**Hand-over after the visit to the pest-control firm**

The customer keeps hotel gardens free of mosquitoes. Today staff carry fixed traps about and count the catch by hand. They want a self-driving mosquito trap that drives a mapped round at night, lures and catches mosquitoes, and takes pictures of the catch. They will take about 30 a year, each set up for one hotel. Build cost should stay near 8,000 euros a robot, with all tooling paid off within the first year's 30.

- **Night's work:** 6 hours on one charge at 0.5 m/s, drawing 80 W on average. The system is 24 V. Their chargers give 3 A through a three-pin GX16 plug and have 12 daytime hours.
- **Size:** at most 650 long, 550 wide and 780 mm high, for gates and the store. At most 35 kg.
- **Ground:** uneven paving and ramps up to 1 in 8. It must hold on a ramp with the power off, and stop before pool edges and steps down of 50 mm or more. If it dies, one person must be able to wheel it away without tools.
- **Planting:** the insects' entrance at least 450 mm above the ground.
- **Supplies they already buy:** round glue cards, 100 mm across, and scent blocks of 56 x 12 x 10 mm. Night staff change both without tools.
- **Guests:** it must avoid people, stop when its front touches something, and have an emergency stop. The front must survive 150 N. A sideways shove of 100 N at the top must neither break it nor tip it over. People will lift it by the top or the tail, so each must bear 300 N.
- **Weather:** tropical rain, lawn sprinklers, sun, 35 °C.
- **Service:** battery and drives must be reachable with the robot standing on its wheels.

**Design reasoning**

## What the garden asks in numbers

I budget 30 kg, or 294 N. A 1 in 8 ramp pulls back with 294 x sin 7.1° = 36 N. With 15 N allowed for rolling, each of two 150 mm wheels needs 51 x 0.075 / 2 = 1.9 N m. I size for 10°, which needs 2.5 N m.

A night takes 80 W x 6 h = 480 Wh. The 300 N lift is the whole robot's weight.

## Choices that set the layout

| Question | Taken | Weighed | Why it loses |
|---|---|---|---|
| Wheels | two driven, one castor | four driven | two more gearmotors (2.0 kg each) and wheels (about 0.9 kg each), less the castor, give 35.4 kg; they also scrub in turns |
| | | two driven, two castors | a rigid frame on four points can unload a driven wheel on uneven paving |
| Trap's place | in a mast | in the body | the body's deck is at 325 mm, and the entrance must be above 450 |
| Catching | fan draws insects down to a covered card | open card beside the lure | rain wets the card |
| Holding on a ramp | spring brakes with hand release | worm gearboxes | a self-locking gear can't be wheeled away |
| Covers | formed sheet | injection moulding | a 30,000 euro mould adds 1,000 euros to each of 30 robots |

## Three wheels under a tall mast

The track is 400 mm and the body 486 mm wide. The castor swivels 250 mm ahead of the axle. Its tread sweeps a radius of 68 mm inside a well of 73, and 12 mm of base plate remains at the nose. The 6 kg battery lies low, at 53 to 155 mm, between axle and castor.

This does not meet the shove. Even with all the mass over the axle, 294 x 200 / 660 = 89 N at eye height tips it. With the mass further forward, I estimate that 41 N from the worst direction lifts a wheel and 55 N overturns it. Using the full 550 mm of width would give 103 N, but only with no load on the castor. I can't accept the shortfall: the mast must lose about 70 mm, and skids close above the ground must catch the robot at all four corners. They need 100 x 629 / 294 = 214 mm to each side, and about 170 x sin 10° = 30 more if it tilts 10° before they land, with its mass an estimated 170 mm up; the allowed width leaves 275. That tilt, the skids' clearance on ramps and uneven paving, and where the mast gives up its 70 mm have to be worked out: drawer, catch camera and fan fill the column from 359 to 525 mm.

## Drives that carry, hold and let go

Each wheel has a 60 W, 3,000 rpm brushless motor with a 30:1 gearbox. That gives 100 rpm, or 0.79 m/s, and 4 N m rated with 8 N m peak, against 2.5 needed.

The wheel's load must stay off the gearbox shaft, so the axle runs in its own pair of 6202 bearings. At 147 N a wheel, the outer bearing carries 147 x 24.5 / 11 = 327 N, far below its static rating of about 3.7 kN. The axle's socket has 0.12 mm of play on the gearbox shaft, so only the key loads it.

A 0.5 N m brake on the motor holds 15 N m at the wheel. Its release lever reaches out through the tail panel and latches.

## Edges and people

Six drop sensors look down from 42 mm and switch at 75, so a drop of 33 mm trips them. They look 103 mm ahead of the trailing castor's contact, and 113 ahead of and 138 behind each driven wheel's. I estimate 65 mm to stop from 0.5 m/s.

A laser scanner looks through a 35 mm slot between the covers. Six sonars and a depth camera look above and below its plane. Three front bumpers float on sprung studs and reach their switch strips after 0.8 mm.

## From lure to glue card

An ultraviolet strip glows inside a cage with 15 slots of 13 x 78 mm, from 531 to 609 mm above the ground. A 92 mm fan below draws air in. I estimate 39 m³/h, or 0.7 m/s at the slots.

The air opens a weighted flap, which shuts when the fan stops. A screen with 1 mm slits keeps the insects over the card, and a small camera photographs it. Card, screen and scent come out on one drawer, held by magnets.

## Letting rain out and heat away

The neck is shut on top, and a kerb keeps the water on the cage's floor out of the fan. Water in the column drains at the back of the mast foot. Its floor is closed, and leads pass it through two sealed M12 sockets. A second 92 mm fan blows up into the electronics bay, and the air leaves by the upper grille.

## Pieces for 30 robots a year

| Pieces | Material | Process and what it asks |
|---|---|---|
| Base plate, equipment deck, mast plate | aluminium 6061-T6 | laser cut flat, tapped |
| Battery tray and strap, scanner deck and bracket, splash walls, hatch, lower grille | aluminium 5052-H32 | laser cut, bent where needed; one 2 mm sheet |
| Motor brackets, castor bridge | steel S235 | laser cut, bent; 4 mm |
| Lower and upper posts | aluminium 6063-T6 | extrusion cut to length, tapped ends |
| Bearing housings, rims, caps, nose posts | aluminium 6061-T6 | turned, milled where not round |
| Axles, seal sleeves | stainless 303 | turned |
| Skids | acetal | turned |
| Shell; skirt | ABS; ASA | thermoformed in 3 mm, routed; every wall needs draft |
| Bumpers, camera hood, funnel, flap, screen, drawer, scent cup, neck, lamp core, eye housings, reflectors | PA12 | powder printed; undercuts are free |
| Sonar pockets, upper grille, grille cheeks, tail panel, eye faces, lenses | resin | printed; inserts are bonded |
| Mast foot, column; cage; shell blocks | ASA; PETG; ABS | filament printed |
| Gaskets and pads; deck disc; fan guard | foam; acrylic; stainless 304 | laser cut flat |
| Bumper springs | stainless 304 | coiled from wire |

Gearmotors, brakes, castor, battery, computer, motor drivers, sensors and fans are bought. The circuit boards are made to order in FR4.

## Power and leads

The battery holds 24 V x 25 Ah = 600 Wh, of which a night uses 80%. Computer and USB take 26 W, the 12 V units 18 W and the brakes 14 W. That leaves 22 W for wheels and sensors.

The stop button drops two relays that cut both motor drivers and let the brakes close. Chassis leads rise through four grommets in the equipment deck. The shell's leads unplug through a rear hatch.

## Building up, opening down

1. Drive units, castor, posts, battery and scanner go on the base plate, then the wheels.
2. The skirt comes up from below.
3. The equipment deck is built on the bench and lowered on.
4. The shell follows, then the mast, bolted down from inside the open column.
5. Trap, head and drawer go in last.

Service runs in reverse from above as far as the battery and the drives. To take a drive out, the skirt must come off too, since the heads of the bracket screws lie under the base plate.

## Check against the brief

| Target | Verdict |
|---|---|
| 6 h, 80 W, 24 V | met on the budget; draw to be measured |
| Recharge in 12 h at 3 A | met with the main switch off: 25 / 3 = 8.3 h for a full charge |
| 0.5 m/s | met: 0.79 m/s available |
| 650 x 550 x 780 mm | met as drawn: 570 x 486 x 699; the corner skids and deeper bumpers must stay inside the limits |
| 35 kg | met on the budget of 30 kg; to be weighed with corner skids and deeper bumpers fitted |
| Ramp 1 in 8; uneven paving | ramp met: 4 N m against 1.9; the tail skids dip 135 x 0.125 = 17 mm of their 25; the corner skids' clearance is still open; paving to be tested, as the front skids drawn clear the ground by only 15 mm |
| Holding; wheeling away | holding met: 15 N m a wheel against 36 x 0.075 / 2 = 1.4; hand releases free the brakes without tools, but the push needed to turn the gearboxes backwards is to be measured |
| Edges of 50 mm | trips at 33 mm; stopping distance to be tested |
| Entrance above 450 mm | met: 531, and still 461 if the mast loses all its 70 mm below the entrance |
| Cards and scent without tools | met: the drawer pulls out by hand, with a 102 mm seat for the card and a 57 x 13 mm cup for the scent |
| Mapped round; luring and catching; pictures of the catch | to be tested; the pictures stay on the computer, as no radio is fitted, so a way to fetch them must be agreed with the buyer and added |
| Avoiding people | to be tested |
| Stop on touch | **missed: the bumpers are too shallow.** They switch at 0.8 mm but give only 2, where stopping takes about 65; that distance is to be tested |
| Emergency stop | to be tested; the button, its two contacts and the relays' logic are set, but the power board's circuit must still be drawn |
| Front, 150 N | to be tested |
| Shove, 100 N | **missed: it tips.** Strength to be tested; with the shove at eye height, the mast bolts see about 100 x 335 / 64 / 2 = 262 N each |
| Lift, 300 N at top or tail | to be tested; the cage's bars see 300 / 1,020 mm² = 0.3 MPa, but the two 2.9 mm neck screws carry 150 N each in printed plastic, and their hold must be proved |
| Rain, sprinklers, sun, 35 °C | to be tested; the upper grille's open slots need a baffle against sprinkler jets |
| Service on its wheels | met for reaching battery and drives, but slowly; taking a drive out needs the robot raised, and the buyer must say whether that will do |
| 8,000 euros | not costed; formed covers, printed and laser-cut pieces and a single castor serve it; quotes must include the forming tools for shell and skirt, shared among 30 robots |

One weak spot can't stay. The bumpers give 2 mm while stopping takes about 65. The controller must slow the robot to 0.1 m/s while the scanner or a sonar sees anything within 500 mm ahead, a rule that isn't in the model yet; from there it stops in 65 x 0.1 / 0.5 = 13 mm at most. In case scanner and sonars miss someone, the bumpers must also cover the front corner skids and yield softly over the whole stopping distance, for which 650 - 570 = 80 mm of length are free. How they are guided, sprung and switched over that way has to be worked out.

Weak spots that I accept:

- The battery lies low for stability, so mast, shell and equipment deck come off before it does.
- The tail handhold is the proper place to lift. The head is only meant to survive it.

To the buyer: the model that follows still has the tall mast, and neither the corner skids nor the deeper bumpers. All three changes, the upper grille's baffle, the slow-down rule and the emergency stop's circuit must be in and tested before any robot drives among guests.

design.py (build123d, millimetres) builds the pieces and their assembly, and ends with product, the parts list, where each made piece names the folder of its shop programs. Its other words: bodies: what moves as one, the first standing still; joins: how the copies of a body hold; joints: a tree, each at 0 in the pose drawn; holds_by: the pair that keeps a setting, or hand, or load; stops: copies that meet at the end of a range; couples: gears, screws, belts and cables; rolls: how it runs on the floor; springs: their two ends; cables: drawn only; order: each copy with the way it comes from, and how far; show: about six seconds of the product at work; comes_out: pulls right out; along: threaded on before the wire is fixed; bends: pressed aside as the other moves; in_place: wound, tied or threaded where it sits; yearly: how many are made in a year; spec: the ratings, loads, sizes and flows of such a product; drives: what moves each axis; unit: two parts of one bought reducer or screw. Part 1 of 4:

FILE: design.py
"""Self-driving mosquito trap: two driven wheels and a castor under a faceted body, and a mast with lure, fan and glue card.

Covers, decks and mast pieces share one datum: the mast's axis on the floor, nose toward -y, left side toward +x.
"""
import functools
import math

from build123d import *


# ---------------------------------------------------------------- body
WALL = 3  # formed covers
GAP = 0.2  # round printed pieces
HALF_WIDTH, FACET_REACH, NOSE_REACH, FACET_ANGLE, CORNER_R = 243, 267, 337, 34.5, 24
TAIL_REACH, TAIL_LEAN, REAR_SLOPE = 221, 5, 45
RIM_Z, BAND_Z, STEP_Z, DECK_Z = 203, 220, 226, 325
BAND_IN, STEP_IN, SIDE_LEAN, FRONT_LEAN, EDGE_R = 1, 3.6, 9, 11, 7
DECK_HALF, DECK_FRONT, DECK_REAR, SHOULDER_LEAN, BONNET_SLOPE = 195, 112, 145, 31, 11.5
DISH_DOWN, DISH_D, DISH_FLOOR_D, DISH_DEEP, DISC_D, DISC_T = 102, 138, 112, 3, 102, 3
GROOVE_Z, GROOVE_W, GROOVE_X, GROOVE_Y = 212, 2.5, 241, (-85, 160)
SHELL_CUTTER_R, SKIRT_CUTTER_R, ARCH_CUTTER_R = 25, 32, 10  # windows end in the cutter's radius
WINDOW_W, WINDOW_Z = 78, (227, 270)
POCKET_ROOM = 0.6  # over each pocket, filled by its adhesive
POCKET_MOUTH, POCKET_BACK, POCKET_Z = (69, 35), (60, 27), 249
POCKETS = {"corner": (-FACET_ANGLE, -85, 264, 248, 262), "side": (0, 27, 237, 222, 238)}  # heading, place along the wall; reach of window, back and mouth
NOSE_WINDOW, GRILLE_TOP = (128, 338), 256  # width, reach
GRILLE_REACH, GRILLE_LEAN, GRILLE_PITCH, GRILLE_SLOTS, NOSE_SONAR_UP = 335.5, 8, 11, 10, 26
SONAR_PITCH, SONAR_D, SONAR_BODY, SONAR_WALL, SONAR_SCREWS = 36, 18, (60, 26, 12), 7.5, ((0, -8), (0, 8))
PANEL_DOWN, STOP_X = 58, -155  # the stop's head stays inside the tail
RESET_X, SWITCH_X, SOCKET_X = -195, 150, 190
HATCH, HATCH_DOWN, HATCH_GAP, HATCH_SCREWS = (252, 88), 50, 1, [(x, y) for x in (-117, 0, 117) for y in (26, -26)]  # over the fuses and the plugs of the shell's leads
HATCH_X, HATCH_Y, HATCH_R, FOAM_T = (9, 108), (157, 204), 5, 1.5  # its two openings, and foam that is squeezed by a third
BLOCK_Y, TAIL_BLOCK_X, FACET_BLOCK, BLOCK_IN, BLOCK_PAD = (-85, 165), 180, -170, 14, (20, 12)
INSERT_D, INSERT_HOLE, INSERT_L = 4.2, 4.4, 6  # bonded into resin

FLOOR_Z, KNEE_Z, SLOT_Z, SKIRT_DRAFT, SEAM = 40, 160, 168, 3, 1.5
SKIRT_REACH, SKIRT_LEANS = (HALF_WIDTH, 269, 341, TAIL_REACH), (15, 13.5, 12, 10)  # side, facet, nose, tail
SLOT_END, NOTCH, NOTCH_Z, ARCH_R, ARCH_X = (234, -153.5), (124, 338), 100, 84, 178
SUMP_Z, SUMP, SUMP_FOOT, SUMP_DRAINS = 29, (332, 114), (316, 98), [(x, y) for x in (135, -135) for y in (-8, 62)]
SKIRT_SCREWS = [(s * x, y) for x, y in ((66, -281), (162, -128), (125, 172)) for s in (1, -1)]
BUMPER_PROUD, BUMPER_LEAN, BUMPER_T, BUMPER_LIP = 17, 5.5, 3.5, 2.5
BUMPER_OUTLINE = [(22, -13), (-7, -14), (-190, -2), (-199, -13), (-223, -13), (-216, -115), (2, -116), (13, -94)]
BUMPER_SCREWS = [(-19, -28), (-176, -28), (-176, -76), (-92, -76)]
NOSE_SCREWS = [(-56, -84), (56, -84)]
STROKE, STUD_D, STUD_HOLE, STUD_HEAD, COLLAR_D, STUD_WASHER = 2, 6.6, 7.2, 7.5, 12.4, (3.2, 9, 0.8)  # each bumper floats on its studs
SPRING_WIRE, SPRING_D, SPRING_COILS, SPRING_FREE, SPRING_L = 0.6, 9.4, 2.5, 11, 6  # 3.3 N each
RIBBON_W, RIBBON_T, RIBBON_GAP, RIBBON_WAY = 10, 4, 0.8, 6  # switch strips
CHEEK_STRIPS, NOSE_STRIPS = (210, [(-99, -40), (-99, -88)]), (120, [(0, -70), (0, -98)])  # length and middles
TAIL_WINDOW, TAIL_CUTS, TAIL_PANEL = 110, [(215, (52, 152)), (234, (152, RIM_Z))], (128, 2.5, 46)  # width; reach and heights; width, thickness and foot
GRIP_W, GRIP_BACK, TAIL_SONAR = 98, 190, (212, 140)  # reach and height

# ---------------------------------------------------------------- chassis
PLATE_T, STEEL_T, SHEET_T, MAST_PLATE_T, STEEL_R, SHEET_R = 4, 4, 2, 5, 4, 2.5
BASE_Z, SCAN_DECK_Z, UPPER_Z = 47, 163, 206
BASE_TOP, UPPER_TOP, MAST_PLATE_Z = BASE_Z + PLATE_T, UPPER_Z + PLATE_T, DECK_Z - WALL - MAST_PLATE_T
POST_CORE, POST_THREAD = 4.2, 14
BASE_REACH, WELL_HALF = (204, 233, 308, 188), 93  # side, facet, nose, tail; the notch for each wheel
BRAKE_NOTCH_AT, BRAKE_NOTCH_W = 12, 30  # under each brake and encoder, which dip with the wheel's load
FRONT_POSTS, REAR_POSTS = [(160, -85), (-160, -85)], [(160, 150), (-160, 150)]
UPPER_POSTS = [(x, y) for x in (85, -85) for y in (-68, 72)]
NOSE_POSTS, NOSE_POST_D = [(69, -312), (-69, -312)], 18
NOSE_LEG_L, LEG_STUD, BUFFER_D, BUFFER_H, BUFFER_PLATE = 50, 10, 16, 10, 1.5  # each nose post stands on the castor bridge by a leg and a squeezed buffer
SLOT_BACK, SCAN_DECK_HALF, SCAN_DECK_SCREWS = -123, 232, [(x, -109) for x in (-200, -70, 70, 200)]
CASTOR_Y, CASTOR_WELL_R = -223, 73
BRIDGE_LEG, BRIDGE_FOOT, BRIDGE_Y, TONGUE_HALF, TONGUE_END = 76, 108, (-250, -176), 58, -321
BRIDGE_SCREWS = [(x, y) for x in (96, -96) for y in (-238, -188)]
SCANNER_Y, SCANNER_Z, SCANNER_BODY, SCANNER_H, BEAM_Z = -283, 118, (60, 60, 48), 86, 185
SCANNER_SCREWS, RISER_SCREWS = [(-18, 0), (18, 0)], [(x, y) for x in (47, -47) for y in (-18, 18)]
LOWER_GRILLE_Y, LOWER_GRILLE_Z, LOWER_GRILLE_SCREWS = -329, (110, 167), [(-14, -311), (14, -311)]
BATTERY, BATTERY_Y, PAD_T, PAD_SQUEEZE = (250, 125, 102), -87, 4, 1
STRAP_W, STRAP_END, STRAP_SCREWS = 50, 148, [(x, y) for x in (140, -140) for y in (-15, 15)]
TERMINALS, TERMINAL_H = [(100, 48), (70, 48)], 4
FUSE_W, FUSE_H, FUSE_HOLE, BUSH_T, LUG_L = 20, 15, 8.4, 2, 26.5
DRIVERS, DRIVER, DRIVER_SCREWS = [(94, 135), (-94, 135)], (96, 61, 26), [(-43, 0), (43, 0)]
# Drop sensors look 103 ahead of the castor's tread, and 113 ahead of and 138 behind each tyre's; a stop from the working speed of 0.5 m/s takes 65.
DROPS, DROP_HOLE = {"nose": (46, -296), "front": (192, -86), "rear": (192, 165)}, 16
DROP_REACH = 75  # they switch by distance, on dark and pale ground alike
DROP_SENSORS = [(s * x, y) for x, y in DROPS.values() for s in (1, -1)]
SKID_D, SKID_CLEAR, SKID_SEAT = 24, 25, 10  # the rear skids clear the foot of a 10 degree ramp
FRONT_SKIDS, FRONT_SKID_CLEAR, SKID_SLEEVE, SKID_WASHER = [(120, -172), (-120, -172)], 15, 8, (5.3, 10, 1)  # these land at a tilt of 11 degrees
SPLASH_X, SPLASH_HALF, SPLASH_Z, SPLASH_SCREWS = 179, 88, 46, [(194, 55), (194, -55)]
COMPUTER_Y, COMPUTER, VESA = -190, (130, 124, 46), 100  # VESA 100 pattern
IMU_SCREWS = [(-14, -12), (14, 12)]
BAY_FAN_Y, BAY_SLOTS, BAY_SLOT_W, BAY_SLOT_PITCH = -42, 7, 8, 12
GROMMETS, GROMMET_HOLE = [(10, 84), (128, 56), (150, -45), (-150, -45)], 30
TIE_HOLES = [(x - math.copysign(23, x), y + s * 5) for x, y in GROMMETS for s in (1, -1)]  # each bundle is tied down beside its grommet

# ---------------------------------------------------------------- drive: stations along the axle, from the middle
AXLE_Y, WHEEL_D, TRACK, TYRE_W, RIM_D = 27, 150, 400, 32, 112
AXLE_Z = WHEEL_D / 2
RATIO, FLANGE, FLANGE_R, BOLT_CIRCLE, PILOT_D = 30, 80, 8, 94, 40  # 80 mm gearbox flange
GEARBOX_AT, GEARBOX_L, MOTOR_L, MOTOR_D, SHAFT_D, SHAFT_L = 136, 46, 44, 72, 15, 25
BRAKE_AT = GEARBOX_AT - GEARBOX_L - MOTOR_L
FLANGE_T, BARREL_D, HOUSING_L, BEARING_D, BEARING_W = 10, 44, 65, 35, 11  # 6202 bearings
BEARING_RACE, SEAT_AT, SHOULDER_L, CLIP_GROOVE = 21.4, 34, 2, (37, 1.6)  # DIN 472 groove
BRACKET_AT, BEARING_AT = GEARBOX_AT + FLANGE_T, GEARBOX_AT + SEAT_AT
BRACKET_FOOT, BRACKET_WING, BRACKET_SCREWS, BRACKET_PINS = 30, (48, 86), [(x, 21) for x in (-71, -55, 55, 71)], [(-81, 21), (81, 21)]
BRACKET_PIN_HOLE = 4.1
SOCKET_AT, SOCKET_D, SOCKET_L, SOCKET_DEEP = 140, 25, 28, 22
SLEEVE_AT, SLEEVE_D, SLEEVE_L = BEARING_AT + 2 * BEARING_W, 20, 10
RIM_W, RIM_T, WEB, HUB_D, HUB_L, SPOKES, SPOKE_W = 28, 4, (16, 23), 30, 16, 6, 8
RIM_AT, HUB_END = (TRACK - RIM_W) / 2, SLEEVE_AT + SLEEVE_L + HUB_L
AXLE_L, CAP_T = HUB_END - 0.5 - SOCKET_AT, 5
KEY_W, KEY_L, KEY_FLOOR, KEY_ROOF, WHEEL_KEY, SHAFT_KEY = 5, 12, 4.5, 9.8, 210, 147  # DIN 6885 keys and their stations
KEYWAY_L, RELIEF_D, RELIEF_W = 14, 20.4, 3.5
RELEASE_AT, RELEASE_SWING, RELEASE_HUB, RELEASE_REACH, LEVER_D = BRAKE_AT - 5.5, 10, 42, 193, 7  # hand release of each brake

# ---------------------------------------------------------------- mast
FOOT_Z, FOOT_KNEE, FOOT_FLARE, COLUMN_Z, COLUMN_TOP = DECK_Z, 335, 14, 347, 527
COLUMN_PLAN = [(0, -79), (63, -55), (76, 53), (58, 75)]  # left half
RIB_W, RIB_TOP, RIB_PROUD, FIN_ANGLE = 13, 465, 16, 35
CHEVRON_PITCH, CHEVRON_W, FRONT_SLANT, SIDE_SLANT = 19.8, 6, 0.72, 0.55
FRONT_PANEL, SIDE_PANEL = ((45, 412), (36, 70)), ((-4, 421), (86, 88))  # middle, size
PANEL_DEEP, SIDE_PANEL_X = 2.5, 61
FOOT_VENTS, FOOT_VENT_PITCH = 4, 10.5
MAST_BOLTS, MAST_PINS, MAST_SEAT = [(x, y) for x in (32, -32) for y in (48, -48)], [(0, 60), (0, -60)], 352
MAST_BOLT_HOLE, MAST_PIN_HOLE = 6, 5.2  # in the shell
MAST_PILOT, MAST_PILOT_HOLE, MAST_PIN_SLOT, MAST_PIN_DEEP = 9, 10, 6.6, 9  # with room for the prints' shrinkage
MAST_WAY_D, MAST_SOCKETS, MAST_SOCKET_Z, MAST_CORNER = 80, [(16, 8), (-16, 8)], 329, (53, -50)  # the leads come down the front corners
MAST_WASHER, MAST_GASKET, FOAM_GROOVE, FOOT_DRAINS = (5.3, 15, 1), (3, 11), 1, (-25, 25)
HOOD_FRONT, HOOD_BACK, HOOD_W, HOOD_H, HOOD_VENTS, CAMERA_Z = -98, -69, 123, 32, [(33, -80), (-33, -80)], 503.5
HOOD_SEAM, HOOD_HOLES = 8, [(52, -94), (-52, -94)]
CAMERA, CAMERA_X, CAMERA_SCREWS, PLUG_X = (90, 25, 25), 12.5, (-22.5, 22.5), -39
CAGE_R, CAGE_FLOOR, CAGE_TOP, CAGE_SLOTS, CAGE_SLOT_W, FIN_REACH = 66, 4, 612, 15, 13, 89
CAGE_SCREWS = [(s * x, y) for x, y in ((55, -50), (59, 63)) for s in (1, -1)]
CAGE_WALL = 5  # the bars' depth
SPIGOT_H, NECK_R, NECK_SCREW_Z = 5, 69, 621
EYE_WAY, PLUG_WAY_D, EYE_PIPE_D = (24, 4), 10, 13  # a two-pole plug passes
CONDUIT, CONDUIT_D, JACK_D, JACK_L, KERB_H = (11.7, 55.3), 14, 8, 16, 4  # behind a rear bar of the cage
CORE_D, CORE_FLANGE, CORE_Z, CORE_SCREWS, LAMP_PITCH, LAMP_TURNS, LAMPS_A_TURN = 40, 92, 535, [(0, 27), (0, -27)], 10, 7, 8
LURE_WAY = (9, 22)
EYE_CORNERS = [((3.5, 703), 22), ((3.5, 642), 18), ((88, 612.5), 14), ((105.5, 629), 10), ((100, 686.5), 12)]  # with radii
EYE_FRONT, EYE_FACE, EYE_STEP, EYE_BACK, EYE_WALL, EYE_LIP = -117, -109, -5, 90, 2.5, 2
EYE_GROOVES, EYE_GROOVE_PITCH, EYE_GROOVE = 6, 7, (1.5, 0.6)  # along the rear barrel's side
LENS_X, LENS_Z, LENS_D, LENS_EDGE, LENS_RISE, APERTURE_D = 54, 660, 42, 3, 6, 37
REFLECTOR_L, EYE_BOARD_D, EYE_SOCKET, EYE_BOARD_SCREWS, EYE_SCREWS = 20, 38, (0, -10), [(-14, 0), (14, 0)], [(36, -36), (36, 36)]
FACE_SCREW_X, FACE_SCREW_Y = 60, -99.5
EYE_RIB = 4  # across each eye's floor, through its bosses

# trap
FAN_GASKET_T, FAN_SQUEEZE, GUARD_T, GUARD_RINGS = 3, 1, 1.5, [(48, 44), (35.5, 34), (25.5, 24)]
FAN_Z = COLUMN_TOP - FAN_GASKET_T + FAN_SQUEEZE - 25
PILLARS = [(x, y) for x in (51.5, -51.5) for y in (14, -14)]
THROAT, THROAT_Z, SHELF_Z, FUNNEL_WALL = (72, 50), 470, 450, 2
FLAP_Y, FLAP_Z, FLAP_T, FLAP_OPEN, FLAP_PIN = 13, 458, 1, 75, (2, 16)
FLAP_WEIGHT, WEIGHT_PIN, WEIGHT_SLEEVE = (7.7, -1.2), (5, 50), 7  # the weight sits behind the hinge, so that it shuts the flap from any angle
CATCH_CAMERA_Y, CATCH_LAMP_Y = -38, 38
SCREEN_D, SCREEN_T, SCREEN_SLITS, SLIT_L, SCREEN_GAP = 106, 1.2, 110, 21.5, 0.8
DRAWER_HALF, DRAWER_Z, DRAWER_RIM, DRAWER_FRONT, DRAWER_MOUTH, DRAWER_PULL = 54, 359, 370, -54, 421, 135  # the screen passes under the open flap
DRAWER_CORNER, LEAD_IN, PULL_SLOT, PUSH_HOLE, CARD_Z = 18, 3, 20, 22, 362
MAGNETS, CUP, CUP_Y, CARD_D, CARD_T = [(40, 353), (-40, 353)], (60, 16, 21), 64.5, 100, 1

# ---------------------------------------------------------------- boards: middle, size, and where each socket stands
BOARD_T, STANDOFF, BOARD_EDGE, PLUG_H, USB_AT = 1.6, 8, 5, 1, (106, 109)
BOARD_Z = UPPER_TOP + STANDOFF
BOARDS = {
    "power": ((-28, 155), (150, 100), {"supply": (62, 26), "main switch": (46, 26), "left drive": (-8, 12), "right drive": (-8, 28), "charge": (-66, 33), "stop": (-60, 18), "reset": (-60, 8),
                                       "computer": (-56, -42), "scanner": (-45, -42), "trap": (-34, -42), "fan": (-23, -42), "control": (-8, -42)}),
    "control": ((100, 147), (100, 115), {"sonars": (-20, 49), "tail sonar": (4, 49), "trap": (20, 49), "power": (-39, 34), "left driver": (-39, 22), "right driver": (-39, 12),
                                         "left encoder": (-39, 2), "right encoder": (-39, -8), "left brake": (-39, -22), "right brake": (-39, -36),
                                         "left rear drop": (41, 38), "right rear drop": (41, 28), "left front drop": (41, 18), "right front drop": (41, 8), "left nose drop": (41, -2),
                                         "right nose drop": (41, -12), "left bumper": (41, -22), "right bumper": (41, -32), "nose bumper": (41, -42)}),
    "trap": ((-144, 35), (70, 70), {"power": (0, 28), "control": (-16, -12), "mast": (27, 0)}),
}


# ================================================================ helpers
def sin(a):
    return math.sin(math.radians(a))


def cos(a):
    return math.cos(math.radians(a))


def tan(a):
    return math.tan(math.radians(a))


UP, DOWN, FORWARD, BACK = (0, 0, 1), (0, 0, -1), (0, -1, 0), (0, 1, 0)
STANDING, HANGING = (Align.CENTER, Align.CENTER, Align.MIN), (Align.CENTER, Align.CENTER, Align.MAX)


def wall(heading, reach, z, lean=0):
    """A wall that faces the heading, stands at reach from the mast's axis at height z, and leans in; x runs along it, y up it."""
    out = Vector(cos(heading), sin(heading), 0)
    return Plane(out * reach + Vector(0, 0, z), (-out.Y, out.X, 0), out * cos(lean) + Vector(0, 0, sin(lean)))


def across(y):
    """An upright plane at y that faces forward; its x and y are the robot's x and z."""
    return Plane.XZ.offset(-y)


def at(x, y, z, way=UP):
    return Location(Plane((x, y, z), z_dir=way))


def on(plane, x=0, y=0, z=0, flip=False):
    return Location(plane) * Location((x, y, z), (180 if flip else 0, 0, 0))


def both_sides(half):
    return half + [(-x, y) for x, y in half[::-1] if x]


def block(x, y, z):
    """A box between pairs of limits."""
    return Solid.make_box(abs(x[1] - x[0]), abs(y[1] - y[0]), abs(z[1] - z[0]), Plane((min(x), min(y), min(z))))


def rods(points, d, low, high, plane=Plane.XY):
    """Round bars square to a plane, for bosses and holes."""
    return [Solid.make_cylinder(d / 2, high - low, Plane(plane.from_local_coords((x, y, low)), plane.x_dir, plane.z_dir)) for x, y in points]


def rounded(corners, radius=0):
    """A flat polygon; radius is one for all corners, or a list."""
    if sum(a[0] * b[1] - a[1] * b[0] for a, b in zip(corners, corners[1:] + corners[:1])) < 0:
        corners, radius = corners[::-1], radius[::-1] if isinstance(radius, list) else radius
    face = Face(Wire.make_polygon(corners))
    for corner, r in zip(corners, radius if isinstance(radius, list) else [radius] * len(corners)):
        if r:
            face = face.fillet_2d(r, [min(face.vertices(), key=lambda v: (Vector(v) - Vector(corner)).length)])
    return face


def inset(corners, by):
    """The corners of a counter-clockwise polygon whose sides have moved in."""
    normals = [Vector(a[1] - b[1], b[0] - a[0]).normalized() for a, b in zip(corners, corners[1:] + corners[:1])]
    moved = [Vector(c) + (m + n) * (by / (1 + m.dot(n))) for c, m, n in zip(corners, normals[-1:] + normals, normals)]
    return [(p.X, p.Y) for p in moved]


def plan(side, facet, nose, tail):
    """The body's six corners, from the reach of its walls."""
    return both_sides([((facet - nose * sin(FACET_ANGLE)) / cos(FACET_ANGLE), -nose), (side, (side * cos(FACET_ANGLE) - facet) / sin(FACET_ANGLE)), (side, tail)])


def bent_section(path, thickness, radius):
    """The section of a sheet that is bent square along a middle line."""
    ways = [(Vector(b) - Vector(a)).normalized() for a, b in zip(path, path[1:])]
    left, right = [], []
    for point, before, after in zip(path, ways[:1] + ways, ways + ways[-1:]):
        turn = round(before.cross(after).Z)
        side = Vector(0, 0, 1).cross(before + after) * (thickness / 2 if turn else thickness / 4)
        left.append((tuple(Vector(point) + side)[:2], abs(turn) * (radius + thickness * (turn < 0))))
        right.append((tuple(Vector(point) - side)[:2], abs(turn) * (radius + thickness * (turn > 0))))
    corners, radii = zip(*right, *left[::-1])
    return rounded(list(corners), list(radii))


def turned(profile):
    """The half section of a round piece, from (diameter, z) corners."""
    return Plane.XZ * rounded([(d / 2, z) for d, z in profile])


def window(heading, along, reach, width, heights, radius, gap=0):
    """What a disc cutter takes out of a wall when its centre runs along it at reach."""
    half, back = width / 2 - gap, reach - radius + gap
    shape = rounded([(back, along - half), (reach + 40, along - half), (reach + 40, along + half), (back, along + half)], [radius - gap, 0, 0, radius - gap])
    return Solid.extrude(shape.moved(Location((0, 0, heights[0]), (0, 0, heading))), (0, 0, heights[1] - heights[0] - gap))


def shifted(points, x=0, y=0):
    return [(a + x, b + y) for a, b in points]


def square(pitch_x, pitch_y):
    return [(x * pitch_x / 2, y * pitch_y / 2) for x in (1, -1) for y in (1, -1)]


def board_holes(name):
    width, length = BOARDS[name][1]
    return square(width - 2 * BOARD_EDGE, length - 2 * BOARD_EDGE)


BONNET = wall(-90, DECK_FRONT, DECK_Z, 90 - BONNET_SLOPE)
REAR_PANEL = wall(90, DECK_REAR, DECK_Z, REAR_SLOPE)
GRILLE_FACE = wall(-90, GRILLE_REACH, RIM_Z, GRILLE_LEAN)
KNEE_IN = (RIM_Z - KNEE_Z) * tan(SKIRT_DRAFT)
CHEEKS = [wall(heading, SKIRT_REACH[1] - KNEE_IN, KNEE_Z, -SKIRT_LEANS[1]) for heading in (-FACET_ANGLE, 180 + FACET_ANGLE)]
CHIN = wall(-90, SKIRT_REACH[2] - KNEE_IN, KNEE_Z, -SKIRT_LEANS[2])
PANEL_HOLES = [(STOP_X, 22.5), (RESET_X, 16.5), (SWITCH_X, 22.5), (SOCKET_X, 16.5)]  # 22 and 16 mm panel fittings
HATCH_SEAT = Plane(on(REAR_PANEL, 0, -HATCH_DOWN))
SPLASH_HOLES = [(s * x, AXLE_Y + y) for s in (1, -1) for x, y in SPLASH_SCREWS]
BLOCK_Z = UPPER_TOP + PAD_T - PAD_SQUEEZE
BLOCK_WALLS = [on(wall(90 + s * (heading - 90), reach - BLOCK_IN, BLOCK_Z), s * along) for s in (1, -1)
               for heading, reach, along in ((-FACET_ANGLE, FACET_REACH, FACET_BLOCK), *[(0, HALF_WIDTH, y) for y in BLOCK_Y], (90, TAIL_REACH, TAIL_BLOCK_X))]
BUMPERS = {  # wall, screws, and the length and middles of the strips
    "left": (CHEEKS[0], BUMPER_SCREWS, *CHEEK_STRIPS),
    "right": (CHEEKS[1], [(-x, y) for x, y in BUMPER_SCREWS], CHEEK_STRIPS[0], [(-x, y) for x, y in CHEEK_STRIPS[1]]),
    "nose": (CHIN, NOSE_SCREWS, *NOSE_STRIPS),
}
TAIL_FACE = wall(90, *TAIL_SONAR)
GEARBOX_BOLTS = square(BOLT_CIRCLE * cos(45), BOLT_CIRCLE * cos(45))
FOOT_SCREWS, FOOT_PINS = [[(s * (BRACKET_AT + out), AXLE_Y + x) for s in (1, -1) for x, out in holes] for holes in (BRACKET_SCREWS, BRACKET_PINS)]
STANDOFFS = [p for name, (middle, _, _) in BOARDS.items() for p in shifted(board_holes(name), *middle)]


# ================================================================ covers
@functools.cache
def shell_body(depth=0, low=RIM_Z):
    """The faceted upper body, or what lies a depth under its skin."""
    reach, leans = (HALF_WIDTH, FACET_REACH, NOSE_REACH, TAIL_REACH), (SIDE_LEAN, FRONT_LEAN, FRONT_LEAN, TAIL_LEAN)
    drop, top = depth / 4, DECK_Z - depth
    rows = [(low, [BAND_IN * (low - RIM_Z) / (BAND_Z - RIM_Z)] * 4), (BAND_Z - drop, [BAND_IN] * 4), (STEP_Z - drop, [STEP_IN] * 4), (top, [STEP_IN + (top - STEP_Z + drop) * tan(a) for a in leans])]
    with BuildPart() as body:
        loft([rounded(plan(*(r - i - depth for r, i in zip(reach, ins))), CORNER_R - depth).moved(Pos(0, 0, z)) for z, ins in rows], ruled=True)
        for slope in (wall(0, DECK_HALF, DECK_Z, SHOULDER_LEAN), wall(180, DECK_HALF, DECK_Z, SHOULDER_LEAN), BONNET, REAR_PANEL):
            split(bisect_by=slope.offset(-depth), keep=Keep.BOTTOM)
        ridges = []
        for edge in body.edges().filter_by(lambda e: e.position_at(0.5).Z > STEP_Z + 5):
            one, other = [f.normal_at(edge.position_at(0.5)) for f in body.faces() if any(edge.is_same(e) for e in f.edges())]
            ridges += [edge] * (one.get_angle(other) > 5)
        fillet(ridges, EDGE_R - depth)
        with Locations(on(BONNET, 0, -DISH_DOWN, -depth - DISH_DEEP)):
            Cone(DISH_FLOOR_D / 2, DISH_D - DISH_FLOOR_D / 2, 2 * DISH_DEEP, align=STANDING, mode=Mode.SUBTRACT)
    return body.part


def pocket_window(kind, gap=0):
    heading, along, reach = POCKETS[kind][:3]
    return window(heading, along, reach, WINDOW_W, WINDOW_Z, SHELL_CUTTER_R, gap)


def nose_window(gap=0):
    return window(-90, 0, NOSE_WINDOW[1], NOSE_WINDOW[0], (RIM_Z - (not gap), GRILLE_TOP), SHELL_CUTTER_R, gap)


def make_shell():
    groove = window(0, sum(GROOVE_Y) / 2, GROOVE_X + SHELL_CUTTER_R, GROOVE_Y[1] - GROOVE_Y[0] + 2 * SHELL_CUTTER_R, (GROOVE_Z, GROOVE_Z + GROOVE_W), SHELL_CUTTER_R)
    with BuildPart() as shell:
        add(shell_body())
        add(shell_body(WALL), mode=Mode.SUBTRACT)
        for cut in (pocket_window("corner"), pocket_window("side"), groove):
            add([cut, cut.mirror(Plane.YZ)], mode=Mode.SUBTRACT)
        add(nose_window(), mode=Mode.SUBTRACT)
        add(drilled(DECK_Z - WALL, WALL, (MAST_BOLTS, MAST_BOLT_HOLE), (MAST_PINS, MAST_PIN_HOLE), ([(0, 0)], MAST_WAY_D)), mode=Mode.SUBTRACT)
        for x, d in PANEL_HOLES:
            add(rods([(-x, -PANEL_DOWN)], d, -2 * WALL, WALL, REAR_PANEL), mode=Mode.SUBTRACT)
        with BuildSketch():
            with Locations([(s * sum(HATCH_X) / 2, sum(HATCH_Y) / 2) for s in (1, -1)]):
                RectangleRounded(HATCH_X[1] - HATCH_X[0], HATCH_Y[1] - HATCH_Y[0], HATCH_R)
        extrude(amount=DECK_Z, mode=Mode.SUBTRACT)
        add(rods(HATCH_SCREWS, RIVET_NUT_HOLE, -2 * WALL, WALL, HATCH_SEAT), mode=Mode.SUBTRACT)
    return shell.part


def make_hatch():
    """Screwed down on the heads of six rivet nuts"""
    with BuildPart() as hatch:
        with BuildSketch():
            RectangleRounded(*HATCH, 8)
        extrude(amount=SHEET_T)
        add(rods(HATCH_SCREWS, 5, 0, SHEET_T), mode=Mode.SUBTRACT)
    return hatch.part


def make_hatch_gasket():
    """A frame round each opening, with holes for the rivet nuts' heads"""
    with BuildPart() as gasket:
        with BuildSketch():
            RectangleRounded(HATCH[0] - 2, HATCH[1] - 2, 7)
            with GridLocations(sum(HATCH_X), 0, 2, 1):
                RectangleRounded(HATCH_X[1] - HATCH_X[0] + 1, 68, HATCH_R, mode=Mode.SUBTRACT)
        extrude(amount=FOAM_T)
        add(rods(HATCH_SCREWS, RIVET_NUT_HEAD + 0.4, 0, FOAM_T), mode=Mode.SUBTRACT)
    return gasket.part


def sonar_seat(plane):
    """Holes for a sonar's two transducers and for two bonded inserts, behind a face."""
    return rods([(-SONAR_PITCH / 2, 0), (SONAR_PITCH / 2, 0)], SONAR_D + 2 * GAP, -SONAR_WALL - 1, 0.5, plane) + rods(SONAR_SCREWS, INSERT_HOLE, -SONAR_WALL - 1, INSERT_L - SONAR_WALL, plane)


def pocket_back(kind):
    heading, along, _, back, _ = POCKETS[kind]
    return Plane(on(wall(heading, back, POCKET_Z), along))


@functools.cache
def make_sonar_pocket(kind="corner", left=True):
    """A funnel-shaped recess for a sonar, bonded flush into its window."""
    back, deep = pocket_back(kind), POCKETS[kind][4] - POCKETS[kind][3]
    low, high = WINDOW_Z[0] - POCKET_Z, WINDOW_Z[1] - POCKET_Z - GAP
    with BuildPart() as pocket:
        add(pocket_window(kind, GAP))
        add(block((-35, 35), (low, high), (-SONAR_WALL, deep)).moved(Location(back)))
        split(bisect_by=back.offset(-SONAR_WALL), keep=Keep.TOP)
        split(bisect_by=Plane.XY.offset(WINDOW_Z[1] - POCKET_ROOM), keep=Keep.BOTTOM)
        add(shell_body(), mode=Mode.INTERSECT)
        for out, size, rise in ((0, POCKET_BACK, 0.5), (deep, POCKET_MOUTH, -0.5), (deep + 10, POCKET_MOUTH, -0.5)):
            with BuildSketch(back.offset(out)):
                with Locations((0, rise)):
                    RectangleRounded(*size, 2.5)
        loft(ruled=True, mode=Mode.SUBTRACT)
        add(sonar_seat(back), mode=Mode.SUBTRACT)
        if not left:
            mirror(about=Plane.YZ, mode=Mode.REPLACE)
    return pocket.part


def make_upper_grille():
    """A slotted panel in a raised frame, with the nose sonar behind it; the slots beside the sonar let the bay's air out."""
    middle = Plane(on(GRILLE_FACE, 0, NOSE_SONAR_UP))
    with BuildPart() as grille:
        extrude(GRILLE_FACE.offset(3.5) * rounded(both_sides([(73, -2), (68, 61)]), [0, 10, 10, 0]), amount=-12)
        fillet(grille.faces().sort_by(Axis(GRILLE_FACE.origin, GRILLE_FACE.z_dir))[-1].edges().sort_by(Axis.Z)[1:], 2)
        add(shell_body(-GAP, RIM_Z - 5), mode=Mode.SUBTRACT)
        add(nose_window(GAP) & block((-70, 70), (-2, 60), (-SONAR_WALL, 3.5)).moved(Location(GRILLE_FACE)))
        split(bisect_by=Plane.XY.offset(RIM_Z), keep=Keep.TOP)
        extrude(GRILLE_FACE * rounded(both_sides([(62, -3), (56, 50)]), [0, 8, 8, 0]), amount=5, mode=Mode.SUBTRACT)
        with BuildSketch(middle) as slots:
            with Locations((0, 1)):
                with GridLocations(GRILLE_PITCH, 0, GRILLE_SLOTS, 1):
                    RectangleRounded(4.5, 35, 1)
            with GridLocations(SONAR_PITCH, 0, 2, 1):
                Circle(SONAR_D / 2 + 2, mode=Mode.SUBTRACT)
        extrude(amount=-2.5, mode=Mode.SUBTRACT)
        extrude([slot for slot in slots.sketch.faces() if abs(slot.center().X) > SONAR_BODY[0] / 2], amount=-SONAR_WALL - 2, mode=Mode.SUBTRACT)
        add(sonar_seat(middle), mode=Mode.SUBTRACT)
    return grille.part


def make_deck_disc():
    with BuildPart() as disc:
        Cylinder(DISC_D / 2, DISC_T, align=STANDING)
    return disc.part


def make_shell_block():
    """Bonded under the step of the shell's band; it rests on the equipment deck by a foam pad, so the shell can grow in the sun"""
    inside, band, step = BLOCK_IN - WALL - 0.1, BAND_Z - WALL / 4, STEP_Z - WALL / 4
    face = [(inside - BAND_IN * (BLOCK_Z - RIM_Z) / (band - RIM_Z), 0), (inside - BAND_IN, band - BLOCK_Z), (inside - STEP_IN, step - BLOCK_Z)]
    with BuildPart() as piece:
        extrude(Plane.YZ * rounded([(-7, 0), *face, (-7, step - BLOCK_Z)]), amount=22, both=True)
    return piece.part


def make_shell_pad():
    with BuildPart() as pad:
        with BuildSketch():
            RectangleRounded(*BLOCK_PAD, 2)
        extrude(amount=PAD_T)
    return pad.part


@functools.cache
def skirt_body(depth=0, top=RIM_Z - SEAM):
    """The lower body with the sump under its motors, or what lies a depth under its skin."""
    floor = FLOOR_Z + depth
    rows = [(floor, [KNEE_IN + (KNEE_Z - floor) * tan(a) + depth / cos(a) for a in SKIRT_LEANS]), (KNEE_Z, [KNEE_IN + depth] * 4), (top, [(RIM_Z - top) * tan(SKIRT_DRAFT) + depth] * 4)]
    with BuildPart() as body:
        loft([rounded(plan(*(r - i for r, i in zip(SKIRT_REACH, ins))), CORNER_R - depth).moved(Pos(0, 0, z)) for z, ins in rows], ruled=True)
        fillet(body.edges().group_by(Axis.Z)[0], EDGE_R - depth)
        for z, (width, length) in ((floor, SUMP), (SUMP_Z + depth, SUMP_FOOT)):
            with BuildSketch(Plane((0, AXLE_Y, z))):
                RectangleRounded(width - depth, length - depth, 14 - depth / 2)
        loft()
        fillet(body.edges().group_by(Axis.Z)[0], EDGE_R - depth)
        with Locations([(x, y, floor) for x, y in SKIRT_SCREWS]):  # raised seats for the base plate
            Cone(12 + depth / 3, 6 + depth / 3, BASE_Z - FLOOR_Z - WALL, align=STANDING, mode=Mode.SUBTRACT)
    return body.part


def chin_notch(gap=0):
    return window(-90, 0, NOTCH[1], NOTCH[0], (NOTCH_Z + gap, RIM_Z), SKIRT_CUTTER_R, gap)


def skirt_holes():
    """The wall and the place on it of each bumper's studs."""
    return [(plane, x, y) for plane, screws, _, _ in BUMPERS.values() for x, y in screws]


def strip_ways():
    """Where each strip's lead passes the skirt."""
    return [(plane, x + (length / 2 - 5) * (-1 if name == "right" else 1), y) for name, (plane, _, length, strips) in BUMPERS.items() for x, y in strips]


def make_skirt():
    well = window(0, AXLE_Y, ARCH_X + ARCH_CUTTER_R, 2 * ARCH_R, (SUMP_Z, AXLE_Z), ARCH_CUTTER_R)
    with BuildPart() as skirt:
        add(skirt_body())
        add(skirt_body(WALL), mode=Mode.SUBTRACT)
        for cut in (well, *rods([(AXLE_Y, AXLE_Z)], 2 * ARCH_R, TRACK / 2, HALF_WIDTH + 5, Plane.YZ), *rods([SLOT_END], 2 * SKIRT_CUTTER_R, SLOT_Z, RIM_Z + 1)):
            add([cut, cut.mirror(Plane.YZ)], mode=Mode.SUBTRACT)
        add(block((-HALF_WIDTH, HALF_WIDTH), (-400, SLOT_END[1]), (SLOT_Z, RIM_Z + 1)), mode=Mode.SUBTRACT)  # the scanner's slot
        for cut in (chin_notch(), *[window(90, 0, reach, TAIL_WINDOW, heights, SKIRT_CUTTER_R) for reach, heights in TAIL_CUTS]):
            add(cut, mode=Mode.SUBTRACT)
        for points, d in (([(0, CASTOR_Y)], 2 * CASTOR_WELL_R), (REAR_POSTS + FRONT_SKIDS, SKID_D + 3), (DROP_SENSORS, DROP_HOLE), (SKIRT_SCREWS, 5)):
            add(rods(points, d, FLOOR_Z - 1, BASE_Z + 1), mode=Mode.SUBTRACT)
        add(rods(SUMP_DRAINS, 5, SUMP_Z, SUMP_Z + WALL), mode=Mode.SUBTRACT)
        for holes, d in ((skirt_holes(), STUD_HOLE), (strip_ways(), RIBBON_WAY)):
            add([rods([(x, y)], d, -2 * WALL, 1, plane)[0] for plane, x, y in holes], mode=Mode.SUBTRACT)
    return skirt.part


def bumper_back(plane, screws, length, strips, high):
    """The features behind a bumper, in order: room for its strips; studs, their collars, and three pips on each strip; spring seats and screw holes"""
    room = [block((x - length / 2 - 2, x + length / 2 + 2), (y - RIBBON_W / 2 - 1, y + RIBBON_W / 2 + 1), (0, SPRING_L)).moved(Location(plane)) for x, y in strips]
    pips = [block((-5, 5), (-1.5, 1.5), (RIBBON_T + RIBBON_GAP, high)).moved(on(plane, x + k * (length / 2 - 10), y)) for x, y in strips for k in (-1, 0, 1)]
    seats = [make_ring(STUD_D, SPRING_D + 0.6, 0, SPRING_L).moved(on(plane, x, y)) for x, y in screws]
    return [(room, Mode.SUBTRACT), (pips + rods(screws, COLLAR_D, STROKE, high, plane), Mode.ADD), (rods(screws, STUD_D, -WALL, high, plane), Mode.ADD), (seats, Mode.SUBTRACT),
            (rods(screws, 3.4, -WALL, STUD_HEAD, plane), Mode.SUBTRACT), (rods(screws, 6.4, STUD_HEAD, 2 * BUMPER_PROUD, plane), Mode.SUBTRACT)]


@functools.cache
def make_bumper_panel(left=True):
    """Floats on four sprung studs: wherever it is struck, it slides or rocks onto one of its two switch strips."""
    face = Plane((0, 0, BUMPER_PROUD), (1, 0, 0), (0, -sin(BUMPER_LEAN), cos(BUMPER_LEAN)))
    outline = rounded(BUMPER_OUTLINE, 3)
    with BuildPart() as panel:
        extrude(outline, amount=BUMPER_PROUD)
        split(bisect_by=face.offset(-BUMPER_T), keep=Keep.TOP)
        with BuildSketch(Plane.XY.offset(2 * STROKE)):  # the top edge turns in toward the skirt
            add(outline)
            add(rounded(inset(BUMPER_OUTLINE, BUMPER_LIP), 1), mode=Mode.SUBTRACT)
            add(rounded([(-250, -20), (50, -20), (50, 0), (-250, 0)]), mode=Mode.INTERSECT)
        extrude(amount=BUMPER_PROUD - 2 * STROKE)
        for solids, mode in bumper_back(Plane.XY, BUMPER_SCREWS, *CHEEK_STRIPS, BUMPER_PROUD):
            add(solids, mode=mode)
        split(bisect_by=face, keep=Keep.BOTTOM)
        chamfer(panel.faces().filter_by(face).sort_by(SortBy.AREA)[-1].outer_wire().edges(), 1)
        if not left:
            mirror(about=Plane.YZ, mode=Mode.REPLACE)
    return panel.part


def nose_wedge():
    middle = [(-305, 46), (-320, 46), (-346, 91), (-346, 96), (-334, 107), (-305, 107)]
    end = [(-305, 47), (-318, 47), (-334, 108), (-335, 116), (-332, 121), (-305, 121)]
    with BuildPart() as wedge:
        loft([Plane.YZ.offset(x) * rounded(row) for x, row in ((-74, end), (-59, middle), (59, middle), (74, end))], ruled=True)
    return wedge.part


def make_nose_bumper():
    """A wedge with a step; it floats on two sprung studs, between two switch strips."""
    with BuildPart() as bumper:
        add(nose_wedge())
        add(skirt_body(-STROKE - 0.5), mode=Mode.SUBTRACT)
        add(block((-27, 27), (LOWER_GRILLE_Y - STROKE - 0.5, -300), (CASTOR_H + 2, LOWER_GRILLE_Z[0])), mode=Mode.SUBTRACT)  # clear of the grille's foot
        for solids, mode in bumper_back(CHIN, NOSE_SCREWS, *NOSE_STRIPS, STUD_HEAD):
            add(solids, mode=mode)
        with BuildSketch(across(-333)):
            with Locations((0, 75)):
                RectangleRounded(22, 7, 1.5)
        extrude(amount=15, mode=Mode.SUBTRACT)
    return bumper.part


@functools.cache
def make_grille_cheek(left=True):
    """Bonded over the side of the skirt's notch; the two frame the lower grille."""
    with BuildPart() as cheek:
        extrude(Plane.YZ.offset(56) * rounded([(-320, NOTCH_Z), (-334, NOTCH_Z), (-341.5, KNEE_Z), (-341.5, SLOT_Z), (-320, SLOT_Z)]), amount=11)
        add(skirt_body(-0.1) - chin_notch(2 * GAP), mode=Mode.SUBTRACT)
        add(block((0, NOTCH[0] / 2), (LOWER_GRILLE_Y - 0.5, -300), (NOTCH_Z, RIM_Z)), mode=Mode.SUBTRACT)
        extrude(across(-300) * rounded([(50, 90), (74, 90), (74, 123), (59, 109), (50, 109)]), amount=50, mode=Mode.SUBTRACT)  # clear of the bumper
        if not left:
            mirror(about=Plane.YZ, mode=Mode.REPLACE)
    return cheek.part


def make_tail_panel():
    """Bonded over the skirt's tail window: a handhold under the equipment deck, the tail sonar's seat, and slots for the brakes' levers"""
    width, thickness, foot = TAIL_PANEL
    top, knee = RIM_Z - SEAM, TAIL_REACH - KNEE_IN + 0.1
    skin = [(knee - (KNEE_Z - foot) * tan(SKIRT_LEANS[3]), foot), (knee, KNEE_Z), (knee + (top - KNEE_Z) * tan(SKIRT_DRAFT), top)]
    low, high = [AXLE_Z + s * (RELEASE_REACH * sin(RELEASE_SWING / 2) + LEVER_D / 2) for s in (-1, 1)]
    with BuildPart() as panel:
        extrude(Plane.YZ * rounded(skin + shifted(skin, thickness)[::-1]), amount=width / 2, both=True)
        add(block((-GRIP_W / 2, GRIP_W / 2), (GRIP_BACK, TAIL_REACH + 1), (SLOT_Z - WALL, top)))
        add(block((-35, 35), (-17, 17), (-SONAR_WALL, 6)).moved(Location(TAIL_FACE)))
        extrude(Plane.YZ * rounded(shifted(skin, thickness) + shifted(skin, 20)[::-1]), amount=width / 2, both=True, mode=Mode.SUBTRACT)
        add(block((WALL - GRIP_W / 2, GRIP_W / 2 - WALL), (GRIP_BACK + WALL, TAIL_REACH + 10), (SLOT_Z, top)), mode=Mode.SUBTRACT)
        with BuildSketch(TAIL_FACE):
            RectangleRounded(*POCKET_BACK, 2.5)
        extrude(amount=15, mode=Mode.SUBTRACT)
        with BuildSketch(across(GRIP_BACK)):
            with Locations([(s * RELEASE_AT, AXLE_Z) for s in (1, -1)]):
                SlotOverall(high - low, LEVER_D + 2, rotation=90)
        extrude(amount=-30, mode=Mode.SUBTRACT)
        add(sonar_seat(TAIL_FACE), mode=Mode.SUBTRACT)
    return panel.part


def make_lower_grille():
    low, high = LOWER_GRILLE_Z
    y, seat = LOWER_GRILLE_Y + SHEET_T / 2, CASTOR_H + STEEL_T + SHEET_T / 2
    with BuildPart() as grille:
        extrude(Plane.YZ * bent_section([(y, high), (y, seat), (-303, seat)], SHEET_T, SHEET_R), amount=25, both=True)
        extrude(across(LOWER_GRILLE_Y) * rounded(both_sides([(57, low), (60, high)]), [5, 1, 1, 5]), amount=-SHEET_T)
        with BuildSketch(across(LOWER_GRILLE_Y)):
            with Locations((0, 136)):
                with GridLocations(GRILLE_PITCH, 0, GRILLE_SLOTS, 1):
                    RectangleRounded(5.5, 40, 1.5)
        extrude(amount=-SHEET_T, mode=Mode.SUBTRACT)
        add(rods(LOWER_GRILLE_SCREWS, 3.4, CASTOR_H, low), mode=Mode.SUBTRACT)
    return grille.part


# ================================================================ chassis
def drilled(low, thickness, *patterns):
    """Through holes in a level plate, from (points, diameter) pairs."""
    return [rod for points, d in patterns for rod in rods(points, d, low, low + thickness)]


def make_base_plate():
    inner, outer = RELEASE_AT - 5.5, BRACKET_AT + 11
    with BuildPart() as plate:
        extrude(rounded(plan(*BASE_REACH), 16), amount=PLATE_T)
        with BuildSketch():
            with Locations([(s * (inner + outer) / 2, AXLE_Y) for s in (1, -1)]):  # the gearmotors hang through
                RectangleRounded(outer - inner, FLANGE + 10, 3)
            with Locations([(s * (BRAKE_NOTCH_AT + BRAKE_AT) / 2, AXLE_Y) for s in (1, -1)]):
                RectangleRounded(BRAKE_AT - BRAKE_NOTCH_AT, BRAKE_NOTCH_W, 5)
            with Locations([(s * (ARCH_X + TYRE_W), AXLE_Y) for s in (1, -1)]):
                RectangleRounded(2 * TYRE_W, 2 * WELL_HALF, 3)
        extrude(amount=PLATE_T, mode=Mode.SUBTRACT)
        add(drilled(0, PLATE_T, ([(0, CASTOR_Y)], 2 * CASTOR_WELL_R), (FRONT_POSTS + REAR_POSTS + FRONT_SKIDS, 5.5), (FOOT_SCREWS + BRIDGE_SCREWS, 6.6), (SKIRT_SCREWS + FOOT_PINS, 4), (DROP_SENSORS, 12),
                    (shifted(STRAP_SCREWS, y=BATTERY_Y), 4), ([p for middle in DRIVERS for p in shifted(DRIVER_SCREWS, *middle)], 4)), mode=Mode.SUBTRACT)
    return plate.part


def make_equipment_deck():
    with BuildPart() as deck:
        extrude(rounded(plan(HALF_WIDTH - 5, FACET_REACH - 5, NOSE_REACH - 13, TAIL_REACH - 5), CORNER_R - 4), amount=PLATE_T)
        with BuildSketch(Plane((0, BAY_FAN_Y, 0))):  # the bay's fan blows up through these
            with GridLocations(BAY_SLOT_PITCH, 0, BAY_SLOTS, 1):
                Rectangle(BAY_SLOT_W, FAN_S)
            Circle(FAN_BORE / 2, mode=Mode.INTERSECT)
        extrude(amount=PLATE_T, mode=Mode.SUBTRACT)
        add(drilled(0, PLATE_T, (FRONT_POSTS + REAR_POSTS + UPPER_POSTS + NOSE_POSTS, 5.5), (GROMMETS, GROMMET_HOLE), (SCAN_DECK_SCREWS + SPLASH_HOLES + BAY_FAN_SCREWS, 4),
                    (shifted(square(VESA, VESA), y=COMPUTER_Y) + TIE_HOLES, 4.5), (STANDOFFS + shifted(IMU_SCREWS, y=AXLE_Y), 3)), mode=Mode.SUBTRACT)
    return deck.part


def make_mast_plate():
    with BuildPart() as plate:
        with BuildSketch():
            with Locations((0, 2)):
                RectangleRounded(196, 166, 12)
            Circle(MAST_WAY_D / 2, mode=Mode.SUBTRACT)
        extrude(amount=MAST_PLATE_T)
        with Locations([(x, y, MAST_PLATE_T) for x, y in UPPER_POSTS]):
            CounterSinkHole(2.75, 5.6, counter_sink_angle=90)
        add(drilled(0, MAST_PLATE_T, (MAST_BOLTS + MAST_PINS, 5)), mode=Mode.SUBTRACT)
    return plate.part


def make_scanner_deck():
    """Floor and back wall of the scanner's slot."""
    floor, back = SCAN_DECK_Z + SHEET_T / 2, SLOT_BACK + SHEET_T / 2
    outline = [(84, -325), (SCAN_DECK_HALF - 4, -131), (SCAN_DECK_HALF - 4, -90)]
    with BuildPart() as deck:
        extrude(Plane.YZ * bent_section([(-330, floor), (back, floor), (back, UPPER_Z - SHEET_T / 2), (-100, UPPER_Z - SHEET_T / 2)], SHEET_T, SHEET_R), amount=SCAN_DECK_HALF, both=True)
        extrude(rounded(both_sides(outline), [12, 0, 0, 0, 0, 12]), amount=RIM_Z + 10, mode=Mode.INTERSECT)
        with BuildSketch():
            with Locations((0, SCANNER_Y)):
                RectangleRounded(SCANNER_BODY[0] + 6, SCANNER_BODY[1] + 6, 4)
        extrude(amount=SLOT_Z, mode=Mode.SUBTRACT)
        add(drilled(SCAN_DECK_Z, SHEET_T, (NOSE_POSTS, 5.5)) + drilled(UPPER_Z - SHEET_T, SHEET_T, (SCAN_DECK_SCREWS, 4.5)), mode=Mode.SUBTRACT)
    return deck.part

def make_splash_wall():
    """Hangs from the equipment deck round the left wheel, over the bearing housing; y = 0 on the axle."""
    middle, top = SPLASH_X + SHEET_T / 2, UPPER_Z - 7
    knee = HALF_WIDTH - KNEE_IN - 2 * WALL
    foot = knee - (KNEE_Z - SPLASH_Z) * tan(SKIRT_LEANS[0])
    with BuildPart() as splash:
        extrude(bent_section([(HALF_WIDTH, -SPLASH_HALF), (middle, -SPLASH_HALF), (middle, SPLASH_HALF), (HALF_WIDTH, SPLASH_HALF)], SHEET_T, SHEET_R), amount=top, dir=UP)
        extrude(Plane.XZ * rounded([(0, SPLASH_Z), (foot, SPLASH_Z), (knee, KNEE_Z), (knee, top), (0, top)], [0, 3, 0, 3, 0]), amount=2 * SPLASH_HALF, both=True, mode=Mode.INTERSECT)
        extrude(Plane.XZ * bent_section([(middle, top - 5), (middle, UPPER_Z - SHEET_T / 2), (SPLASH_X + 25, UPPER_Z - SHEET_T / 2)], SHEET_T, SHEET_R), amount=SPLASH_HALF - 10, both=True)
        with BuildSketch(Plane.YZ.offset(SPLASH_X)):
            SlotCenterToCenter(2 * AXLE_Z, BARREL_D + 3, rotation=90)
        extrude(amount=SHEET_T, mode=Mode.SUBTRACT)
        add(drilled(UPPER_Z - SHEET_T, SHEET_T, (SPLASH_SCREWS, 4.5)), mode=Mode.SUBTRACT)
    return splash.part


def hat(half_span, half_width, low, top, thickness, radius):
    """The section of a bridge whose feet stand on low and whose top face lies at top; half_span to the middle of its legs."""
    half = [(half_width, low + thickness / 2), (half_span, low + thickness / 2), (half_span, top - thickness / 2)]
    return bent_section(both_sides(half), thickness, radius)


def make_castor_bridge():
    top = CASTOR_H + STEEL_T
    with BuildPart() as bridge:
        extrude(across(BRIDGE_Y[1]) * hat(BRIDGE_LEG, BRIDGE_FOOT, BASE_TOP, top, STEEL_T, STEEL_R), amount=BRIDGE_Y[1] - BRIDGE_Y[0])
        extrude(rounded(both_sides([(TONGUE_HALF, TONGUE_END), (TONGUE_HALF, BRIDGE_Y[0])]), [6, 0, 0, 6]).moved(Pos(0, 0, CASTOR_H)), amount=STEEL_T)
        with BuildSketch(Plane.XY.offset(CASTOR_H)):  # an ear under each nose post
            SlotCenterPoint((0, NOSE_POSTS[0][1]), NOSE_POSTS[0], NOSE_POST_D)
        extrude(amount=STEEL_T)
        add(drilled(BASE_TOP, STEEL_T, (BRIDGE_SCREWS, 6.6)), mode=Mode.SUBTRACT)
        add(drilled(CASTOR_H, STEEL_T, (shifted(square(*CASTOR_HOLES), y=CASTOR_Y), 8.5), (shifted(RISER_SCREWS, y=SCANNER_Y), 4), (LOWER_GRILLE_SCREWS, 3)), mode=Mode.SUBTRACT)
    return bridge.part


def make_scanner_bracket():
    high = SCANNER_Z - CASTOR_H - STEEL_T
    with BuildPart() as bracket:
        extrude(Plane.XZ * hat(34, 55, 0, high, SHEET_T, SHEET_R), amount=26, both=True)
        add(drilled(0, high, (RISER_SCREWS, 4.5), (SCANNER_SCREWS, 3.4)), mode=Mode.SUBTRACT)
    return bracket.part


def make_battery_tray():
    side = BATTERY[1] / 2 + 0.5 + SHEET_T / 2
    with BuildPart() as tray:
        extrude(Plane.YZ * bent_section(both_sides([(side, 22), (side, SHEET_T / 2)]), SHEET_T, SHEET_R), amount=BATTERY[0] / 2, both=True)
        with BuildSketch():
            RectangleRounded(2 * STRAP_END, STRAP_W, 4)
        extrude(amount=SHEET_T)
        add(drilled(0, SHEET_T, (STRAP_SCREWS, 4.5)), mode=Mode.SUBTRACT)
    return tray.part


def make_battery_strap():
    with BuildPart() as strap:
        extrude(Plane.XZ * hat(BATTERY[0] / 2 + 1.5, STRAP_END, 0, BATTERY[2] + PAD_T - PAD_SQUEEZE + SHEET_T, SHEET_T, SHEET_R), amount=STRAP_W / 2, both=True)
        add(drilled(0, SHEET_T, (STRAP_SCREWS, 4.5)), mode=Mode.SUBTRACT)
    return strap.part


def make_battery_pad():
    with BuildPart() as pad:
        with BuildSketch():
            RectangleRounded(BATTERY[0] - 30, STRAP_W - 4, 3)
        extrude(amount=PAD_T)
    return pad.part


def post_section():
    """Slotted 20 x 20 profile for 6 mm slot nuts."""
    side = [(-9, -10), (-3, -10), (-3, -8.2), (-5.5, -8.2), (-5.5, -6.8), (-3, -4.2), (3, -4.2), (5.5, -6.8), (5.5, -8.2), (3, -8.2), (3, -10), (9, -10)]
    return [(round(x * cos(a) - y * sin(a), 2), round(x * sin(a) + y * cos(a), 2)) for a in (0, 90, 180, 270) for x, y in side]


LOWER_POST_L, UPPER_POST_L, NOSE_POST_L = UPPER_Z - BASE_TOP, MAST_PLATE_Z - UPPER_TOP, UPPER_Z - SCAN_DECK_Z - SHEET_T


def make_post(length=LOWER_POST_L):
    with BuildPart() as post:
        extrude(rounded(post_section()), amount=length)
        Hole(POST_CORE / 2)
        add(rods([(0, 0)], 5, 0, POST_THREAD) + rods([(0, 0)], 5, length - POST_THREAD, length), mode=Mode.SUBTRACT)
    return post.part


NOSE_POST_PROFILE = [(NOSE_POST_D - 1, NOSE_POST_L), (NOSE_POST_D, NOSE_POST_L - 0.5), (NOSE_POST_D, 0.5), (NOSE_POST_D - 1, 0)]
SKID_L, FRONT_SKID_L = BASE_Z - SKID_CLEAR, BASE_Z - FRONT_SKID_CLEAR
SKID_BORE, SKID_SINK = SKID_SLEEVE + 0.2, SKID_WASHER[1] + 1


def make_nose_post():
    with BuildPart() as post:
        revolve(turned([(0, NOSE_POST_L), *NOSE_POST_PROFILE, (0, 0)]))
        Hole(POST_CORE / 2)
        add(rods([(0, 0)], 5, 0, POST_THREAD) + rods([(0, 0)], 5, NOSE_POST_L - POST_THREAD, NOSE_POST_L), mode=Mode.SUBTRACT)
    return post.part


def skid_profile(length):
    return [(SKID_D - 8, length), (SKID_D, length - 4), (SKID_D, 0.5), (SKID_D - 1, 0)]


def make_skid(length=SKID_L):
    """Held by a washer on a steel sleeve, which takes the screw's pull."""
    with BuildPart() as skid:
        revolve(turned([(SKID_SINK, SKID_SEAT), (SKID_SINK, length), *skid_profile(length), (SKID_BORE, 0), (SKID_BORE, SKID_SEAT)]))
    return skid.part


# ================================================================ drive: z along the axle, y up
def make_motor_bracket():
    """Hangs through the base plate between its two feet"""
    sole, inner, outer = BASE_TOP - AXLE_Z, *BRACKET_WING
    wing = Plane.YZ.offset(inner) * bent_section([(FLANGE / 2, STEEL_T / 2), (sole + STEEL_T / 2, STEEL_T / 2), (sole + STEEL_T / 2, BRACKET_FOOT)], STEEL_T, STEEL_R)
    root = sole + 3 * STEEL_T
    with BuildPart() as bracket:
        extrude(wing, amount=outer - inner)
        mirror(about=Plane.YZ)
        extrude(rounded(both_sides([(FLANGE / 2 + 3, -FLANGE / 2 - 1), (FLANGE / 2 + 3, root), (inner, root), (inner, FLANGE / 2)]), [4, 2, 2, 0, 0, 2, 2, 4]), amount=STEEL_T)
        for s in (1, -1):
            extrude(rounded([(s * inner, FLANGE / 2), (s * outer, FLANGE / 2), (s * outer, root + 8)]), amount=STEEL_T, mode=Mode.SUBTRACT)
        add(drilled(0, STEEL_T, ([(0, 0)], BARREL_D + 1), (GEARBOX_BOLTS, 5.5)), mode=Mode.SUBTRACT)
        for holes, d in ((BRACKET_SCREWS, 6.6), (BRACKET_PINS, BRACKET_PIN_HOLE)):  # two dowels set the wheel's toe
            add(rods(holes, d, -sole - STEEL_T, -sole, Plane.XZ), mode=Mode.SUBTRACT)
    return bracket.part


SEAT_END = SEAT_AT + 2 * BEARING_W
HOUSING_OUTSIDE = [(BARREL_D - 2, HOUSING_L), (BARREL_D, HOUSING_L - 1), (BARREL_D, FLANGE_T)]
HOUSING_BORE = [(PILOT_D + 1, 0), (PILOT_D, 0.5), (PILOT_D, 4), (BEARING_D + 1, 4), (BEARING_D + 1, SEAT_AT - 7), (BEARING_D, SEAT_AT - 5), (BEARING_D, SEAT_END), (30, SEAT_END)]
SEAL_BORE = [(BEARING_D + 1, HOUSING_L), (BEARING_D, HOUSING_L - 1), (BEARING_D, SEAT_END + SHOULDER_L), (30, SEAT_END + SHOULDER_L)]
